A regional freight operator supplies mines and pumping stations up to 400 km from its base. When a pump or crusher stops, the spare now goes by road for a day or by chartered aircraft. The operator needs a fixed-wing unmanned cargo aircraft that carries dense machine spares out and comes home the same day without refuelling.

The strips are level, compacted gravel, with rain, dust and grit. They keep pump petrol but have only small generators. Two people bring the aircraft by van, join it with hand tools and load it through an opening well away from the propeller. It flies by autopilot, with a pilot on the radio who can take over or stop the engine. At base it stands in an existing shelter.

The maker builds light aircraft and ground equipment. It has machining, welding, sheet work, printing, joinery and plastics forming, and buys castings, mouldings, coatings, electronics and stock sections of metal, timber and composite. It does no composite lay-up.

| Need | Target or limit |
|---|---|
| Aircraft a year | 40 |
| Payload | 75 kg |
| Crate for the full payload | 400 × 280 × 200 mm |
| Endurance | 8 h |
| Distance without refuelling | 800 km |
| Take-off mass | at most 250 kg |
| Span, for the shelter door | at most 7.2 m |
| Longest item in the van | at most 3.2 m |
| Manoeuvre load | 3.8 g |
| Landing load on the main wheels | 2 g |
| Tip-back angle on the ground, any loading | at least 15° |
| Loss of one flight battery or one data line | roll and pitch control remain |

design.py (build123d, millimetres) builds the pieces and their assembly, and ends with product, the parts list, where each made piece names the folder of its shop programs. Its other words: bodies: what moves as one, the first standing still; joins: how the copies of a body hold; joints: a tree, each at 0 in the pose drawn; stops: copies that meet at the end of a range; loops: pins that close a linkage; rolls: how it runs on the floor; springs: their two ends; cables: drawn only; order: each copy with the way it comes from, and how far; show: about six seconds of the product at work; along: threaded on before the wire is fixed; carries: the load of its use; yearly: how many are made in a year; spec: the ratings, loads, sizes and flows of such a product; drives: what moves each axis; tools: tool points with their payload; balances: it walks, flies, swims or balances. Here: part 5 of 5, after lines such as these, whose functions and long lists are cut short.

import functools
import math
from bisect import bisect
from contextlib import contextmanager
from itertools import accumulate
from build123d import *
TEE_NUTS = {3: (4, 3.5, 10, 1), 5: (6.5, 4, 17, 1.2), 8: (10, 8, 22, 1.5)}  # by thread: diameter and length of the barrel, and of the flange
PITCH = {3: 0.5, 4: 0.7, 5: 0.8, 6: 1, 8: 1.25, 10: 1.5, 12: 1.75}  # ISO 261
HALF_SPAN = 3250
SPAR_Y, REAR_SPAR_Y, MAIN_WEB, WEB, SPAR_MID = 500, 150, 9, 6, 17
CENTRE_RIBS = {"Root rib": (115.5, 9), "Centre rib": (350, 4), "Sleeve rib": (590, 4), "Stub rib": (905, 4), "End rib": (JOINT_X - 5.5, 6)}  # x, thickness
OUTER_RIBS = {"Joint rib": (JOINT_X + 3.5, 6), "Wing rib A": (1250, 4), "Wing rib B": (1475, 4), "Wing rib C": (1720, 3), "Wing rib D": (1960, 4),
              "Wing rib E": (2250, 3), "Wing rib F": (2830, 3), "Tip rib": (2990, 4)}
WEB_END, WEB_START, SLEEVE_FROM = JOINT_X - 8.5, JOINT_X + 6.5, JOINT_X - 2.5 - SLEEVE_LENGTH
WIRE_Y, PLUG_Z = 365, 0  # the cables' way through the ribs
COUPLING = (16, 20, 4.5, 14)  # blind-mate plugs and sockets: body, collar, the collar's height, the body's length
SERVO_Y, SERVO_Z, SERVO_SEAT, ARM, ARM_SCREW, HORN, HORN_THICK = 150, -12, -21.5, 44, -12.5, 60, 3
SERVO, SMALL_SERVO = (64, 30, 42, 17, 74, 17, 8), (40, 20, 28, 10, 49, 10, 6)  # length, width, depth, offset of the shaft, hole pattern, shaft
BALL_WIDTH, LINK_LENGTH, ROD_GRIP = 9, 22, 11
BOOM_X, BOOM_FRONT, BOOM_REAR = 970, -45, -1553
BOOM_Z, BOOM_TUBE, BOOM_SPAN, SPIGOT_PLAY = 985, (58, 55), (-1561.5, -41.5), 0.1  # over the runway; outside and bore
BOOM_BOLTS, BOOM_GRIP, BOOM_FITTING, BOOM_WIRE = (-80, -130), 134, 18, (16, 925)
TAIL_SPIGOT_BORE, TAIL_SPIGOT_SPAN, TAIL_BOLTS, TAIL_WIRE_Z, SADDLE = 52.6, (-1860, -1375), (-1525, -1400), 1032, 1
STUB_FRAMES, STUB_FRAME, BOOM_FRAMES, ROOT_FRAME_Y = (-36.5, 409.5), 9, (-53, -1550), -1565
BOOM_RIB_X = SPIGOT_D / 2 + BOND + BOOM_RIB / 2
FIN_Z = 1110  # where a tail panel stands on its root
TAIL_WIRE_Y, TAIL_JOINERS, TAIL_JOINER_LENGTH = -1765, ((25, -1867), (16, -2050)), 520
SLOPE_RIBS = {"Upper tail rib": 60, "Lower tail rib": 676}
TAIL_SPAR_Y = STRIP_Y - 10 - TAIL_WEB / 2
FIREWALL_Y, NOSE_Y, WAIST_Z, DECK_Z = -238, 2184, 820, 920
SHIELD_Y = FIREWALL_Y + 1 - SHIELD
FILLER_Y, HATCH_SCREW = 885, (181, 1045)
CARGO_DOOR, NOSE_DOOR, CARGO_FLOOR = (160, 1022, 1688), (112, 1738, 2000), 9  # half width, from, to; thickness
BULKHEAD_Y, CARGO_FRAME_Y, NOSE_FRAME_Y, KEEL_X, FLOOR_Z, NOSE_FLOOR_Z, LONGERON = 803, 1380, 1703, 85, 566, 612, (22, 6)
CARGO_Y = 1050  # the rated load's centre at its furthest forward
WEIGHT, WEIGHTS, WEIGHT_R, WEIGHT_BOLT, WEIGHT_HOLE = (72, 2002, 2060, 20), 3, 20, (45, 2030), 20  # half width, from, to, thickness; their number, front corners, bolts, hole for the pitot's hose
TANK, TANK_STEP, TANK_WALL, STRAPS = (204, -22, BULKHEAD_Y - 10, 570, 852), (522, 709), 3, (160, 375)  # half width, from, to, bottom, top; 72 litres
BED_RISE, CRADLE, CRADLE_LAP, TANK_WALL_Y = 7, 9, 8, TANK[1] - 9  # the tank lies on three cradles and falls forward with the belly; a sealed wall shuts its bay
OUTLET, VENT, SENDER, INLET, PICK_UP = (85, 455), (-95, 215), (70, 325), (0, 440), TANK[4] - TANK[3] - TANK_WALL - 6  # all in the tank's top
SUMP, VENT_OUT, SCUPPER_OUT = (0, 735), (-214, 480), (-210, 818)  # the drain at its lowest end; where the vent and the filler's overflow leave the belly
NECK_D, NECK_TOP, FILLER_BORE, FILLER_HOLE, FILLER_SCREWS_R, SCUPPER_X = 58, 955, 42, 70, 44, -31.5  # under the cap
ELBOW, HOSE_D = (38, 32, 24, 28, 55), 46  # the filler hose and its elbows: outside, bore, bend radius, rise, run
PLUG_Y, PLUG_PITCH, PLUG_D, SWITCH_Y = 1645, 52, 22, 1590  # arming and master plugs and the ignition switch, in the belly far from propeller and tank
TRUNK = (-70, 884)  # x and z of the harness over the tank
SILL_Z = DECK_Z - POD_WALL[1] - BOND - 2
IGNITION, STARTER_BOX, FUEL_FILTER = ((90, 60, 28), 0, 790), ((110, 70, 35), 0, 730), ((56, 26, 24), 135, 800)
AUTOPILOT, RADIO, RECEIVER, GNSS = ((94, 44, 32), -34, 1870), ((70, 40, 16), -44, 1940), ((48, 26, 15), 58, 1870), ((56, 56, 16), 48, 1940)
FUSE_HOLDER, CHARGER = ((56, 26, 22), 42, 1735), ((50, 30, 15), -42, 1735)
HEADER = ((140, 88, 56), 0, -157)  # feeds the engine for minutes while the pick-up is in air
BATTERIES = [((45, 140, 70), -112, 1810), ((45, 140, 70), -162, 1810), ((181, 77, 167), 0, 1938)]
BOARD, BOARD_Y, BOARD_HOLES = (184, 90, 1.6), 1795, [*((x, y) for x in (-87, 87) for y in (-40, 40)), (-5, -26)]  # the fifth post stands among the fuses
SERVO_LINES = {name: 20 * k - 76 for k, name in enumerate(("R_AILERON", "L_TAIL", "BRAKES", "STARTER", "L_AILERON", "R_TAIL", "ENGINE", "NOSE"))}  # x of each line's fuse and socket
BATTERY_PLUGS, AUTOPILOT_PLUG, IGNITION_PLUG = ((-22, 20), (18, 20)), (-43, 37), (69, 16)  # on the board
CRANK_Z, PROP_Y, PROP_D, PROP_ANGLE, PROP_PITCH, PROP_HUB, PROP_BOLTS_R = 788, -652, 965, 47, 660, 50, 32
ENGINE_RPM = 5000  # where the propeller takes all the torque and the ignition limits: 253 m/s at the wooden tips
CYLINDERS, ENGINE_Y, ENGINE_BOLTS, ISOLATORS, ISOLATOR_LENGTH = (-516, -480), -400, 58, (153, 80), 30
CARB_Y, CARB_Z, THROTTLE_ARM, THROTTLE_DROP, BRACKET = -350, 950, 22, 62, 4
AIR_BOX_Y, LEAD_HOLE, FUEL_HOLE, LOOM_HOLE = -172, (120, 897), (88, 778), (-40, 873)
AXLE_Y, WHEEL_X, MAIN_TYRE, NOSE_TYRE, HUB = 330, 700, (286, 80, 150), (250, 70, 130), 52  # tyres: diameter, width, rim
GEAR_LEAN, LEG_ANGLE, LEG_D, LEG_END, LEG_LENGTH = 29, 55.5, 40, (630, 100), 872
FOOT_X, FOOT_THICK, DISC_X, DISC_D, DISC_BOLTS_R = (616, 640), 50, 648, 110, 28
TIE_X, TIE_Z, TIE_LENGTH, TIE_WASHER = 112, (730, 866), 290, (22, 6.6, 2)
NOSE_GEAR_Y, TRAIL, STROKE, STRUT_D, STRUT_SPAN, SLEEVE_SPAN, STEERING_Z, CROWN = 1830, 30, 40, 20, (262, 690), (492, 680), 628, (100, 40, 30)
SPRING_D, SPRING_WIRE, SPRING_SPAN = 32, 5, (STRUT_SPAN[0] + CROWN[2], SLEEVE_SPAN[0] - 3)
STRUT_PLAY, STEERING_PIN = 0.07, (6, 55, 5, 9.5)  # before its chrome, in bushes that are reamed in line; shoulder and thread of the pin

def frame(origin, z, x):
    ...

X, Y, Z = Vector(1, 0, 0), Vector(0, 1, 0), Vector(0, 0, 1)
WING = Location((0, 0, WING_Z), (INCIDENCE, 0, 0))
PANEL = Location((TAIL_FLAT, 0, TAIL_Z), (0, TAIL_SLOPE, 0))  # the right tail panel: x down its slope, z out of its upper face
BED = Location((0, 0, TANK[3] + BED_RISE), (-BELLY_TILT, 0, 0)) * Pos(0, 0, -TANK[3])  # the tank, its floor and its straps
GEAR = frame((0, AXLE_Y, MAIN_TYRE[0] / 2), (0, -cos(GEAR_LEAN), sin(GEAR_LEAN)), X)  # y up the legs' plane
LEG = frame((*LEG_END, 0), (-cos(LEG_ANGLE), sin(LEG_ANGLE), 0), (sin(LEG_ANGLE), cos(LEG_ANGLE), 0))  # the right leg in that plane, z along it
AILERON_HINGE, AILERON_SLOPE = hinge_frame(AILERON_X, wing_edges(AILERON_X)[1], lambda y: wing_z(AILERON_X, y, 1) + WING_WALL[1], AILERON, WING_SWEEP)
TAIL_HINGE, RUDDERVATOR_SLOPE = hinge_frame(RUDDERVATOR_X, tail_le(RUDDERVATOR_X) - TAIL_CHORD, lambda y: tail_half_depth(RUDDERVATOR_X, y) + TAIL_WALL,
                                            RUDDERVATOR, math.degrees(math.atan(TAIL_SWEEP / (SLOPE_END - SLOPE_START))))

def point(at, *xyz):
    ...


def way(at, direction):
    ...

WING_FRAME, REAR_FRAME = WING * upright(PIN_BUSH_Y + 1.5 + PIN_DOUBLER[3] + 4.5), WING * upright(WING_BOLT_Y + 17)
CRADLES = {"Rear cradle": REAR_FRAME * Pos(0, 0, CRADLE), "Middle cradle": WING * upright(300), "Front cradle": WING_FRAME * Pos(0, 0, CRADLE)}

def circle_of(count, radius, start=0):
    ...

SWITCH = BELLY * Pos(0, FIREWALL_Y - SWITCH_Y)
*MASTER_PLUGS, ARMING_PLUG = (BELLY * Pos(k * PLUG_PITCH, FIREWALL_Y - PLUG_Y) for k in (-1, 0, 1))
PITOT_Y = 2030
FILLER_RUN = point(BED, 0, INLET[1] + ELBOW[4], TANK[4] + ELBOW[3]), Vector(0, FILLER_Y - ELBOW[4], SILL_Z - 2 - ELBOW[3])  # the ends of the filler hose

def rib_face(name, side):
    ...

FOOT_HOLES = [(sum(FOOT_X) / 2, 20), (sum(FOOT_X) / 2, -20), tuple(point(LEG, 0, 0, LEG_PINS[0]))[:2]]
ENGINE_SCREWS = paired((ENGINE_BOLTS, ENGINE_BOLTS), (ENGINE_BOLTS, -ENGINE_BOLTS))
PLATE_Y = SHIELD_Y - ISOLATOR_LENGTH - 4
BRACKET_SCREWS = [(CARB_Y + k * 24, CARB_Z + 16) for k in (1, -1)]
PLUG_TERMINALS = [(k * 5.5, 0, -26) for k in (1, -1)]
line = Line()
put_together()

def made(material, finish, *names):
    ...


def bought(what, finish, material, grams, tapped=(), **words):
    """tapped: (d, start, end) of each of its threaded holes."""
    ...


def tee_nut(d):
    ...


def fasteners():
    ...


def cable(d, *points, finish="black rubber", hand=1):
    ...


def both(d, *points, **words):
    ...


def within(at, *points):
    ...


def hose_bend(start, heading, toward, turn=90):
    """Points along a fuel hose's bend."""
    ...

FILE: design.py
def harness():
    (x, z), top, rear = TRUNK, WAIST_Z + 40, BOARD_Y - BOARD[1] / 2
    junction, root, wall, plug = (x, 450, z), CENTRE_RIBS["Root rib"][0], FIREWALL_Y + 7, COUPLING[3]
    inlet, leg = (SERVO_SEAT - SERVO[2], SERVO_Y + 25, SERVO_Z), GEAR * LEG
    caps = [frame((240 * k, y, CRANK_Z), X * k, Y * k) * Rot(0, 0, -25 * k) for k, y in zip((1, -1), CYLINDERS)]
    aft = lambda k, x, lift=0: within(Pos(0, 0, lift), (k * 232, 1540, 855), (k * 244, CARGO_FRAME_Y + 30, 850), (k * 244, CARGO_FRAME_Y - 30, 850),
                                      (k * 200, 1180, 872), (x, BULKHEAD_Y + 35, z + 2), (x, BULKHEAD_Y - 30, z + 2), (x, 600, z))
    over_tank = lambda x, lift=0: [(x, y, z + lift) for y in (120, 60, TANK_WALL_Y + 20, TANK_WALL_Y - 20)]
    up_to_nose = lambda at, k, x: [*within(at, PLUG_TERMINALS[k], Vector(PLUG_TERMINALS[k]) - Z * 45), (x, NOSE_FRAME_Y - 20, 645), (x, NOSE_FRAME_Y + 10, 655)]
    fuse, charger = (Vector(at, y, NOSE_FLOOR_Z + size[2]) for size, at, y in (FUSE_HOLDER, CHARGER))
    (_, ax, ay), off, starter = AUTOPILOT, LEG_D / 2, Vector(STARTER_BOX[1], NOSE_FRAME_Y - 20, STARTER_BOX[2])
    sockets, gather = {name: Vector(at + 6, rear + 8, top + 2) for name, at in SERVO_LINES.items()}, (-20, rear - 26, top + 14)
    board = lambda at, above: Vector(at[0], BOARD_Y + at[1], top + above)
    port = lambda at, above=0: point(BED, *at, TANK[4] + 16 + above)
    header = lambda at: hose_bend(point(WING_FRAME, at, HEADER[2] + HEADER[0][1] / 2, -32), Z, -Y)
    to_filter = hose_bend((FUEL_HOLE[0], SHIELD_Y - FUEL_FILTER[0][2], FUEL_HOLE[1]), -Y, Vector(FUEL_FILTER[1] - FUEL_HOLE[0], 0, FUEL_FILTER[2] - FUEL_HOLE[1]), 180)
    return [
        *(cable(5, at, at + Vector(0, -8, 18), gather) for name, at in sockets.items() if name not in ("STARTER", "NOSE")),
        cable(14, gather, (x * 0.9, NOSE_FRAME_Y, 862), *aft(-1, x), junction),  # trunk
        cable(4, sockets["STARTER"], sockets["STARTER"] + Vector(6, -10, 22), (10, NOSE_FRAME_Y, 862), starter + Z * 90, starter + Z * 35),  # start command
        cable(8, (70, BATTERIES[2][2] - 20, NOSE_FLOOR_Z + BATTERIES[2][0][2]), (78, 1895, 798), (85, 1830, 770), fuse + Vector(22, 12, 55), fuse + X * 18),  # starter battery to its fuses
        cable(8, *up_to_nose(ARMING_PLUG, 0, 54), fuse + Vector(4, -6, 24), fuse + X * 2),  # fuse to the arming plug
        cable(8, *up_to_nose(ARMING_PLUG, 1, 42)[:3], starter + Vector(40, 0, -35)),
        cable(8, starter + X * 55 + Z * 20, (150, 1665, 800), *aft(1, 60, -2), *over_tank(60, -2), (-10, -150, 870), (-43, wall + 20, 866), (-43, wall - 18, 866),
              (-30, -258, 820), (-20, PLATE_Y - 16, 805)),  # starter-generator
        cable(3, fuse - X * 22, (0, fuse.Y, fuse.Z + 18), charger + X * 17),
        *(cable(3, charger - X * (8 + 8 * k), charger + Vector(-26, 0, 55), (at, y - 60, 705), (at - 16, y - 40, NOSE_FLOOR_Z + size[2])) for k, (size, at, y) in enumerate(BATTERIES[:2])),
        *(cable(6, *up_to_nose(MASTER_PLUGS[k], 0, 40 * k - 42), (at + 25, y - 62, 712), (at + 16, y - 40, NOSE_FLOOR_Z + size[2])) for k, (size, at, y) in enumerate(BATTERIES[:2])),
        *(cable(6, *up_to_nose(MASTER_PLUGS[k], 1, 40 * k - 54), (-90, 1730, 745), (-137 - 20 * k, 1755, 815), (-125 - 15 * k, 1790 + 15 * k, top + 20), board(at, 32) - X * 22, board(at, 8))
          for k, at in enumerate(BATTERY_PLUGS)),  # each flight battery, by its master plug, to the board
        cable(4, (SERVO_Y, NOSE_GEAR_Y - 61, NOSE_FLOOR_Z + 7), (SERVO_Y - 15, 1745, 660), (133, 1745, 840), (95, 1745, top + 20), sockets["NOSE"]),  # nose servo
        cable(6, board(AUTOPILOT_PLUG, 0), board(AUTOPILOT_PLUG, 24) + Y * 12, (ax, ay - 8, top + 3)),
        cable(3, (ax, ay + 22, top - 16), (ax, RADIO[2] - 20, top - 21)),
        cable(3, (ax + 47, ay + 8, top - 10), (RECEIVER[1] - 24, ay + 8, top - 19)),
        cable(3, (ax + 38, ay + 22, top - 10), (ax + 48, ay + 38, top - 14), (GNSS[1] - 28, GNSS[2] - 14, top - 20)),
        cable(5, (0, PITOT_Y, NOSE_FLOOR_Z), (0, PITOT_Y, NOSE_FLOOR_Z + WEIGHTS * WEIGHT[3]), (-20, PITOT_Y - 5, 730), (-110, 1990, 780), (-142, 1925, 805), (-136, 1897, 848), (ax - 47, ay + 12, top - 6), finish="clear"),
        *(cable(8, junction, (x + 7 * k, WIRE_Y + 12, z + 18), *within(WING, (x + 7 * k, WIRE_Y, -8), (x + 22 * k + 30 * (k > 0), WIRE_Y, SPAR_MID - 2), (k * (root - 18.5), WIRE_Y, SPAR_MID))) for k in (1, -1)),
        *both(5, *within(WING, (root + 7.5, WIRE_Y, SPAR_MID), (350, WIRE_Y, 12), (590, WIRE_Y, 12), (880, WIRE_Y + 3, 2), (BOOM_X - BOOM_RIB_X, WIRE_Y + 3, PLUG_Z), (rib_face("End rib", 1) - plug, WIRE_Y, PLUG_Z))),
        *both(5, *within(WING, (WEB_START + plug, WIRE_Y, PLUG_Z), (1200, WIRE_Y, 14), *((at, WIRE_Y, 15) for at in (1475, 1960, 2250))), point(WING * AILERON_HINGE, *inlet)),
        *both(5, *within(WING, (root + 7.5, WIRE_Y, SPAR_MID), (350, WIRE_Y, 24), (590, WIRE_Y, 24), (880, WIRE_Y - 3, 3), (BOOM_X - BOOM_RIB_X, WIRE_Y - 3, PLUG_Z), (BOOM_X, 335, -4), (BOOM_X + 10, 250, -6)),
              *((BOOM_X + BOOM_WIRE[0], y, BOOM_WIRE[1]) for y in (60, STUB_FRAMES[0] - STUB_FRAME / 2 + plug))),
        *both(5, *((BOOM_X + BOOM_WIRE[0] + dx, y, BOOM_WIRE[1]) for dx, y in ((0, BOOM_FRAMES[0] + 3 - plug), (2, -90), (4, -150))), (BOOM_X + 29, -420, 952), (BOOM_X + 37, -560, BOOM_Z),
              (BOOM_X + 24, -750, 1015), (BOOM_X, -1000, 1026), *((BOOM_X, y, TAIL_WIRE_Z) for y in (-1400, BOOM_FRAMES[1] - 3 + plug))),
        *both(5, (BOOM_X, ROOT_FRAME_Y + 3 - plug, TAIL_WIRE_Z), (BOOM_X, -1700, TAIL_WIRE_Z + 8), (BOOM_X, TAIL_WIRE_Y, FIN_Z - 15), (BOOM_X - 1, TAIL_WIRE_Y, FIN_Z + 15),
              *within(PANEL, (690, TAIL_WIRE_Y, 0), (640, TAIL_WIRE_Y, 0), (360, TAIL_WIRE_Y, 0), (310, TAIL_WIRE_Y, 0), (265, TAIL_SPAR_Y + 20, 0), (265, TAIL_SPAR_Y - 20, 0)), point(PANEL * TAIL_HINGE, *inlet)),
        *(cable(4, junction, (x + 8 * k, 490, z - 5), (x + 8 * k, 590, z - 5), (8 * k - 50, 630, 842), *(Vector(k * p.X, p.Y, p.Z) for p in (*within(GEAR, (42, 726, 55), (50, 722, 18), (80, 716, 0), (108, 712, 0), (135, 698, 0)),
                *within(leg, *((-off - gap, 0, s) for gap, s in ((12.5, 700), (12.5, 610), (8.5, 560), (3.5, 510), (3, 460), (3, 200), (3.5, 110)))),
                *within(GEAR, (578, 108, 33), (594, 50, 48), (FOOT_X[0] - 2, 14, 52))))) for k in (1, -1)),  # brakes
        cable(3, junction, (-45, 385, z + 4), (35, 350, z + 4), port(SENDER, 18), port(SENDER)),  # level sender
        cable(6, junction, *over_tank(x), (-44, -170, 877), (-44, wall - 15, 877), (-30, -310, 886), (0, CARB_Y + 18, CARB_Z - THROTTLE_DROP)),  # throttle servo
        cable(4, board(IGNITION_PLUG, 2), board(IGNITION_PLUG, 22) + X * 10, (125, 1790, top + 10), (135, 1760, 800), (40, 1722, 690), (28, NOSE_FRAME_Y + 5, 660), (26, NOSE_FRAME_Y - 25, 640),
              (18, SWITCH_Y + 20, 570), *within(SWITCH, (4, 0, -45), (4, 0, -19))),  # relay to the switch
        cable(4, *within(SWITCH, (-4, 0, -19), (-4, 0, -45)), (16, SWITCH_Y + 40, 590), (75, NOSE_FRAME_Y - 28, 670), (150, 1670, 812), *aft(1, 60, 4), *over_tank(60, 4),
              (45, -150, 850), (25, FIREWALL_Y + 41, 805)),  # switch to the ignition unit
        cable(3, (-20, FIREWALL_Y + 41, 805), (-28, -180, 850), (-34, wall + 15, 873), (-34, wall - 15, 873), (-20, -300, 862), (-10, -330, CRANK_Z + 51)),  # crank sensor
        *(cable(9, (30 * k, FIREWALL_Y + 27, 820), (75 * k, -195, 875), (LEAD_HOLE[0] * k, wall + 15, LEAD_HOLE[1]), (LEAD_HOLE[0] * k, wall - 15, LEAD_HOLE[1]), (175 * k, -310, 903),
                (245 * k, -410, 885), *within(cap, (0, 75, 17), (0, 52, 17)), finish="aluminium") for k, cap in zip((1, -1), caps)),  # shielded plug leads
        cable(HOSE_D, FILLER_RUN[0], (0, WING_FRAME.position.Y + 30, FILLER_RUN[0].Z + 2), (0, BULKHEAD_Y - 30, FILLER_RUN[1].Z), FILLER_RUN[1]),  # filler hose
        cable(10, *hose_bend(port(OUTLET), Z, Vector(-1, 5)), *header(68)[::-1], finish="yellow rubber"),  # tank to header tank
        cable(10, *header(48), (45, 500, z + 2), (40, 400, z + 14), (16, 280, z + 4), *over_tank(12), (50, -120, 835),
              *((FUEL_HOLE[0], y, FUEL_HOLE[1]) for y in (-195, wall + 12, wall - 10)), *to_filter, finish="yellow rubber"),  # header tank to filter
        cable(8, (125, -250, 813), (110, -252, 860), (55, -262, 905), *hose_bend((-44, CARB_Y + 18, CARB_Z - 10), -X, Vector(0, 2, -1), 180)[::-1], finish="yellow rubber"),
        cable(13, port(VENT), port(VENT, 22) + Vector(-14, 14), (-175, 330, 892), (-212, 420, 858), (-216, 460, 800), (*VENT_OUT, 640), (*VENT_OUT, 545), finish="clear"),  # tank vent
        cable(6, (SCUPPER_X, FILLER_Y, SILL_Z - 15), (SCUPPER_X - 12, FILLER_Y - 6, SILL_Z - 45), (-160, 830, 810), (*SCUPPER_OUT, 700), (*SCUPPER_OUT, 528), finish="clear"),  # the filler's overflow
    ]


ENGINE = f"two-stroke petrol motor, flat twin 550 cc, 27 kW at {ENGINE_RPM} rpm, with diaphragm carburettor, exhaust stubs and starter-generator"
SERVO_UNIT, THROTTLE_SERVO = "brushless servo 7.4 V 11 N m, 5 A stalled", "servo 7.4 V 2 N m, 2 A stalled"
FILLER = "petrol filler neck 38 with scupper, bayonet cap and FKM seal"
HINGE = "pin hinge 5 with a steel pin 3"
GREY, BLACK, METAL = "light grey paint", "black plastic", "aluminium"
LEVER_THREAD = [(4, (THROTTLE_ARM, 0, 23), (THROTTLE_ARM, 0, 17))]
SWITCH_THREAD, SOCKET_THREAD = ({"d": d, "pitch": pitch, "from": [0, 0, 0]} for d, pitch in ((6, 0.75), (PLUG_D, 1)))
FLANGE_Z = -PROP_Y - PROP_HUB / 2

product = {
    "name": "Long-range fixed-wing cargo UAV",
    "yearly": 40,
    "pieces": {
        **made("ABS", GREY, "Pod upper shell", "Pod lower shell", "Hatch", "Filler fairing", "Boom", "Tail root shell A", "Tail root shell B", "Servo cover", "Deck cover",
               *(f"{part} {face} skin" for part in ("Centre", "Right wing", "Left wing", "Right tail", "Left tail", "Tail top", "Aileron", "Ruddervator") for face in ("upper", "lower"))),
        **made("HDPE", "white plastic", "Fuel tank"),
        **made("plywood", "plywood", "Firewall", "Tank wall", "Rear frame", "Wing frame", *CRADLES, "Rear gear plate", "Front gear plate", "Gear cheek", "Front gear cheek", "Gear web",
               "Bulkhead", "Cargo frame", "Nose frame", "Keel", "Longeron",
               "Tank floor", "Cargo floor", "Nose floor", "Sleeve plate", "Tray frame", "Avionics tray", "Sill", "Deck doubler", "Filler ring", "Hatch frame", "Tongue spacer", "Hatch tongue",
               *CENTRE_RIBS, *OUTER_RIBS, "Wing servo rib", "Centre spar web", "Outer spar web", "Centre rear spar", "Outer rear spar", "Lug packer", "Bolt block", "Bolt rib", "Servo frame", "Plug pad",
               "Sleeve block", "Centre web doubler", "Outer web doubler", "Boom rib", "Stub front frame", "Stub rear frame", "Boom frame", "Rear boom frame", "Front boom fitting A", "Front boom fitting B",
               "Tail rear spar", "Tail root rib", "Tail top rib", *SLOPE_RIBS, "Tail servo rib", "Fin rib", "Tail root frame", "Tail collar", "Hinge block", "Aileron rib", "Ruddervator rib"),
        **made("spruce", "spruce", *(f"{surface} {part}" for surface in ("Aileron", "Ruddervator") for part in ("spar", "edge strip"))),
        **made("aluminium 7075-T6", METAL, "Tail spar", "Front tail joiner", "Rear frame facing", "Pin doubler", "Wing lug", "Lug backing plate", "Leg", "Foot", "Boom spigot", "Tail spigot", "Fork plate", "Axle washer", "Engine plate", "Servo arm"),
        **made("aluminium 6061-T6", METAL, "Nut block", "Lock block", "Wing bush", "Leg block", "Main spacer", "Nose spacer", "Bearing spacer", "Nose sleeve", "Steering arm", "Fork crown",
               "Standoff", "Throttle bracket", "Nut bar", "Strip block", "Rear tail joiner"),
        **made("aluminium 6061-T6", GREY, "Tail strip", "Aileron horn", "Ruddervator horn"),
        **made("aluminium 6061-T6", "black anodised aluminium", "Crush plate"),
        **made("alloy steel 42CrMo4", "zinc steel", "Axle", "Mount pin", "Locating pin"),
        **made("alloy steel 42CrMo4", "chrome", "Nose strut"),
        **made("stainless steel 304", "stainless steel", "Heat shield", "Pushrod", "Trim weight"),
        **made("stainless steel 420", "stainless steel", "Brake disc"),
        **made("phosphor bronze", "bronze", "Pin bush", "Thrust washer"),
        **made("spring steel", "zinc steel", "Nose spring"),
        **made("FR4", "green plastic", "Power board"),
        **fasteners(),
        "Tapping screw": {"bought": "TAPPING 2.9x13"},
        "Lock washer M8": bought("wedge lock washer pair M8", "zinc steel", "steel", 1.5),
        **{f"Tee nut M{d}": tee_nut(d) for d in TEE_NUTS},
        "Steering pin": bought("shoulder screw 6 x 55, M5", "blackened steel", "steel", 16,
                               threads=[{"male": True, "d": STEERING_PIN[2], "pitch": PITCH[5], "from": [0, 0, -STEERING_PIN[1]], "to": [0, 0, -STEERING_PIN[1] - STEERING_PIN[3]]}]),
        "Tie rod": {"bought": f"ROD M6x{TIE_LENGTH}", "finish": "zinc steel"},
        "Tie washer": bought("timber washer 6.6 x 22 x 2", "zinc steel", "steel", 5.4),
        "Levelling washer": bought("ball washer with seat for M6, 22 across", "zinc steel", "steel", 10),
        "Saddle washer": bought("saddle washer M6 for a 58 tube", METAL, "aluminium", 0.7),
        "Jam nut": {"bought": "ISO4032 M4", "finish": "zinc steel"},
        "Throttle rod": {"bought": "ROD M4x40"},
        "Bearing inner ring": {"bought": "BEARING 6004-2RS", "finish": "steel", "material": "steel"},
        "Bearing outer ring": {"bought": "BEARING 6004-2RS", "finish": "steel", "material": "steel"},
        "Ignition switch": bought("sealed toggle switch 6 A 30 V, bush M6 x 0.75", "chrome", "PA6", 6, threads=[{"male": True, **SWITCH_THREAD, "to": [0, 0, 7]}]),
        "Switch nut": bought("panel nut M6 x 0.75", "chrome", "brass", 0.5, threads=[{"male": False, **SWITCH_THREAD, "to": [0, 0, 2]}]),
        "Crankcase": bought(ENGINE, METAL, "aluminium", 6400, [*((8, (x, ENGINE_Y, z), (x, ENGINE_Y - 22, z)) for x, z in ENGINE_SCREWS),
                                                               *((4, (26, y, z - CRANK_Z), (14, y, z - CRANK_Z)) for y, z in BRACKET_SCREWS)]),
        "Crankshaft": bought(ENGINE, "steel", "steel", 2600, [(8, (x, y, FLANGE_Z), (x, y, FLANGE_Z - 16)) for x, y in circle_of(6, PROP_BOLTS_R)]),
        "Cylinder": bought(ENGINE, METAL, "aluminium", 1900),
        "Cylinder head": bought(ENGINE, METAL, "aluminium", 600),
        "Plug cap": bought(ENGINE, "steel", "steel", 70),
        "Exhaust stub": bought(ENGINE, "stainless steel", "stainless steel 304", 120),
        "Throttle lever": bought(ENGINE, "zinc steel", "steel", 20, LEVER_THREAD),
        "Propeller": bought("two-blade beech pusher propeller 38 x 26", "beech", "beech", 620),
        "Isolator": bought("rubber-metal buffer 40 x 30, M8 both ends", "black rubber", "steel", 75, [(8, (0, 0, 0), (0, 0, 12)), (8, (0, 0, ISOLATOR_LENGTH), (0, 0, ISOLATOR_LENGTH - 12))]),
        "Air box": bought("air box with pleated filter, 40 outlet", METAL, "aluminium", 240),
        "Air filter": bought("air box with pleated filter, 40 outlet", BLACK, "PP", 50),
        "Intake hose": bought("FKM-lined silicone intake hose 40 x 46", "light grey rubber", "silicone", 40),
        "Hose clip": bought("worm-drive hose clip 32 to 50", "stainless steel", "stainless steel 304", 22),
        "Lead grommet": bought("FKM grommet for a 14 hole", "black rubber", "rubber", 1.5),
        "Loom grommet": bought("FKM grommet for a 28 hole", "black rubber", "rubber", 3),
        "Fuel filter": bought("petrol filter with shut-off cock, 6 bore", METAL, "aluminium", 70),
        "Filler neck": bought(FILLER, METAL, "aluminium", 250),
        "Fuel cap": bought(FILLER, "#a8564c paint", "aluminium", 90),
        "Tank inlet": bought("tank inlet elbow 38 with FKM grommet", METAL, "aluminium", 80),
        "Fuel outlet": bought("tank outlet with pick-up tube and FKM grommet, 6 bore", METAL, "aluminium", 35),
        "Tank vent": bought("fill-limit and roll-over vent valve with FKM grommet, 10 bore", METAL, "aluminium", 20),
        "Sump valve": bought("push-to-drain sump valve with FKM grommet", METAL, "aluminium", 12),
        "Header tank": bought("petrol header tank 0.6 litres with air trap and felt clunk", "white plastic", "HDPE", 110),
        "Level sender": bought("capacitive fuel level sender 7.4 V with CAN output and FKM grommet", METAL, "aluminium", 60),
        "Tank strap": bought("webbing strap 40 with cam buckle", "black fabric", "fabric", 90),
        "Flight battery strap": bought("webbing strap 20 x 600 with cam buckle", "black fabric", "fabric", 25),
        "Starter battery strap": bought("webbing strap 20 x 700 with cam buckle", "black fabric", "fabric", 27),
        "Servo case": bought(SERVO_UNIT, "black anodised aluminium", "aluminium", 270),
        "Servo output": bought(SERVO_UNIT, "steel", "steel", 10),
        "Throttle servo case": bought(THROTTLE_SERVO, BLACK, "aluminium", 65),
        "Throttle servo lever": bought(THROTTLE_SERVO, METAL, "aluminium", 6, LEVER_THREAD),
        "Ball link": bought("ball link M4", BLACK, "PA6-GF30", 3, [(4, (LINK_LENGTH, 0, 0), (LINK_LENGTH - 13, 0, 0))]),
        "Link ball": bought("ball link M4", "steel", "steel", 2),
        "Hinge fork": bought(HINGE, METAL, "aluminium", 2.5),
        "Hinge eye": bought(HINGE, METAL, "aluminium", 2),
        "Main rim": bought("wheel 286 x 80 with tyre and disc flange", "dark grey paint", "aluminium", 620, [(5, (x, y, DISC_X + 3 - WHEEL_X), (x, y, DISC_X + 14 - WHEEL_X)) for x, y in circle_of(4, DISC_BOLTS_R, 45)]),
        "Main tyre": bought("wheel 286 x 80 with tyre and disc flange", "dark grey rubber", "rubber", 800),
        "Nose rim": bought("wheel 250 x 70 with tyre", "dark grey paint", "aluminium", 450),
        "Nose tyre": bought("wheel 250 x 70 with tyre", "dark grey rubber", "rubber", 650),
        "Brake caliper": bought("electric brake caliper 7.4 V 1.5 A with its CAN driver", METAL, "aluminium", 190, [(6, (*at, FOOT_THICK / 2), (*at, FOOT_THICK / 2 + 15)) for at in FOOT_HOLES[:2]]),
        "Strut bush": bought("sintered bronze bush 20 x 26 x 25", "bronze", "bronze", 38),
        "Centre spar cap": bought("pultruded carbon strip 40 x 3 x 2043", BLACK, "carbon fibre", 380),
        "Outer spar cap": bought("pultruded carbon strip 25 x 2 x 2004", BLACK, "carbon fibre", 155),
        "Boom tube": bought("carbon tube 58 x 55 x 1520, cut and cross-drilled by its supplier", BLACK, "carbon fibre", 628),
        "Wing joiner": bought("carbon tube 60 x 55 x 890", BLACK, "carbon fibre", 620),
        "Joiner sleeve": bought("carbon tube 63 x 60.2 x 450", BLACK, "carbon fibre", 190),
        "Board spacer": bought("spacer M3 x 20, tapped through", "white plastic", "PA6", 1, [(3, (0, 0, 0), (0, 0, 20))]),
        "Harness plug": bought("locking circular connector 12, 8 poles, 13 A", BLACK, "PBT", 18),
        "Joint socket": bought("blind-mate socket 16, 4 poles, 13 A", BLACK, "PBT", 8),
        "Joint plug": bought("blind-mate plug 16 with floating insert, 4 poles, 13 A", BLACK, "PBT", 9),
        **{name: bought(f"{name.lower()} with panel socket M22 x 1, 60 A", f"{colour} plastic", "PBT", 35, threads=[{"male": True, **SOCKET_THREAD, "to": [0, 0, -18]}])
           for name, colour in (("Arming plug", "red"), ("Master plug", "black"))},
        "Socket nut": bought("panel nut M22 x 1", BLACK, "PA6", 1.2, threads=[{"male": False, **SOCKET_THREAD, "to": [0, 0, 4]}]),
        "Flight battery": bought("lithium pack 7.4 V 20 Ah 40 A with protection board and thermistor", "blue plastic", "plastic", 900),
        "Starter battery": bought("sealed lead battery 12 V 18 Ah", BLACK, "ABS", 5400),
        "Fuse holder": bought("fuse holder 32 V with bolt-down fuses 60 A and 7.5 A", BLACK, "PA6", 70),
        "Charger": bought("lithium charger 12 V to 8.4 V, two outputs of 3 A, on above 13 V", "black anodised aluminium", "aluminium", 60),
        "Ignition unit": bought("twin CDI ignition unit 7.4 V 1 A with speed limiter", METAL, "aluminium", 220),
        "Starter controller": bought("starter-generator controller 12 V 60 A with CAN input", "black anodised aluminium", "aluminium", 330),
        "Autopilot": bought("autopilot with inertial and air data sensors 5 V 0.6 A", "orange plastic", "ABS", 75),
        "Telemetry radio": bought("telemetry radio 5 V 0.3 A", BLACK, "aluminium", 60),
        "Receiver": bought("radio control receiver 5 V 0.05 A", BLACK, "ABS", 15),
        "Satellite antenna": bought("satellite receiver with compass 5 V 0.1 A", BLACK, "ABS", 50),
        "Pitot tube": bought("pitot-static tube on a mast", METAL, "aluminium", 35),
    },
    "bodies": line.bodies,
    "joins": line.joins,
    "joints": line.joints,
    "loops": line.loops,
    "stops": [{"joint": "nose fork", "at": at, "between": ["Nose strut-1", "Steering pin-1"]} for at in (0, STROKE - 0.1)],
    "springs": [{"copy": "Nose spring-1", "from": ["nose fork", [0, NOSE_GEAR_Y, SPRING_SPAN[0]]], "to": ["airframe", [0, NOSE_GEAR_Y, SPRING_SPAN[1]]]}],
    "drives": line.drives,
    "rolls": {"along": [0, 1, 0], "wheels": [["right wheel", "Main tyre-1"], ["left wheel", "Main tyre-2"], ["nose wheel", "Nose tyre-1"]]},
    "balances": True,
    "tools": [{"on": "Cargo floor-1", "at": [0, CARGO_Y, FLOOR_Z + CARGO_FLOOR], "payload_kg": 75}],
    "carries": [{"on": ["Cargo floor-1"], "newtons": 740}],
    # Servo rail, 7.4 V, 32 A with every motor stalled: either flight battery, its master plug in the belly, its 40 A ideal diode on the power board.
    #   Eight lines, each on a 7.5 A fuse of its own, with plugs for 10 A or more: each aileron and each ruddervator (5 A), the nose steering (5 A),
    #   the brakes (3 A), the engine line (throttle and level sender, 2 A) and the starter controller's logic.
    #   Each of these has its driver and sensor inside, and listens to a CAN pair in the same cable. There are two, terminated on the board:
    #   right aileron, left ruddervator, brakes and starter; left aileron, right ruddervator, engine line and nose steering.
    #   The plugs at the wing, boom and tail joints mate as the joints slide home; those at the wing's root are reached through its lower skin.
    # Avionics rail, 5 V, 1.1 A: the board's regulator, which holds down to 5.3 V in. Autopilot; through it the radio, receiver and satellite antenna.
    # Ignition, 7.4 V, 1 A: servo rail, fuse, the board's relay (open unless the autopilot holds it), outside switch, ignition unit,
    #   plug leads; the crank sensor times it. The relay or the switch stops the engine, and the controls stay alive.
    # Starter, 12 V, 60 A: starter battery, 60 A fuse, arming plug, starter controller, starter-generator, which charges it in flight.
    #   It cranks only on the autopilot's command.
    # Charging, 12 V, 4.5 A, while the generator runs: starter battery, 7.5 A fuse, charger, each flight battery.
    "cables": harness(),
    "order": line.steps,
    "show": [
        {"move": {"propeller": 360, "throttle servo": -35, "right aileron servo": -27, "left aileron servo": 20, "nose steering servo": 40}, "seconds": 1.2},
        {"move": {"propeller": 900, "right aileron servo": 20, "left aileron servo": -27, "right ruddervator servo": 33, "left ruddervator servo": -33, "nose steering servo": -40}, "seconds": 1.4},
        {"move": {"propeller": 1620, "right aileron servo": 0, "left aileron servo": 0, "right ruddervator servo": 0, "left ruddervator servo": 0, "nose steering servo": 0, "throttle servo": 35}, "seconds": 1.2},
        {"move": {"propeller": 3960, "roll": 1200, "right ruddervator servo": -30, "left ruddervator servo": -30}, "seconds": 2.4, "steady": True},
    ],
    "spec": {"size": [2 * HALF_SPAN, None, None], "grams": 97000, "volts": 7.4, "run_hours": 8,
             "flows": [{"of": "petrol", "bar": 0.1, "in": line.xyz(FILLER_RUN[0] - way(BED, Y) * 5), "out": line.xyz(point(BED, *OUTLET, TANK[4] + 12)), "bore": 5}]},
}
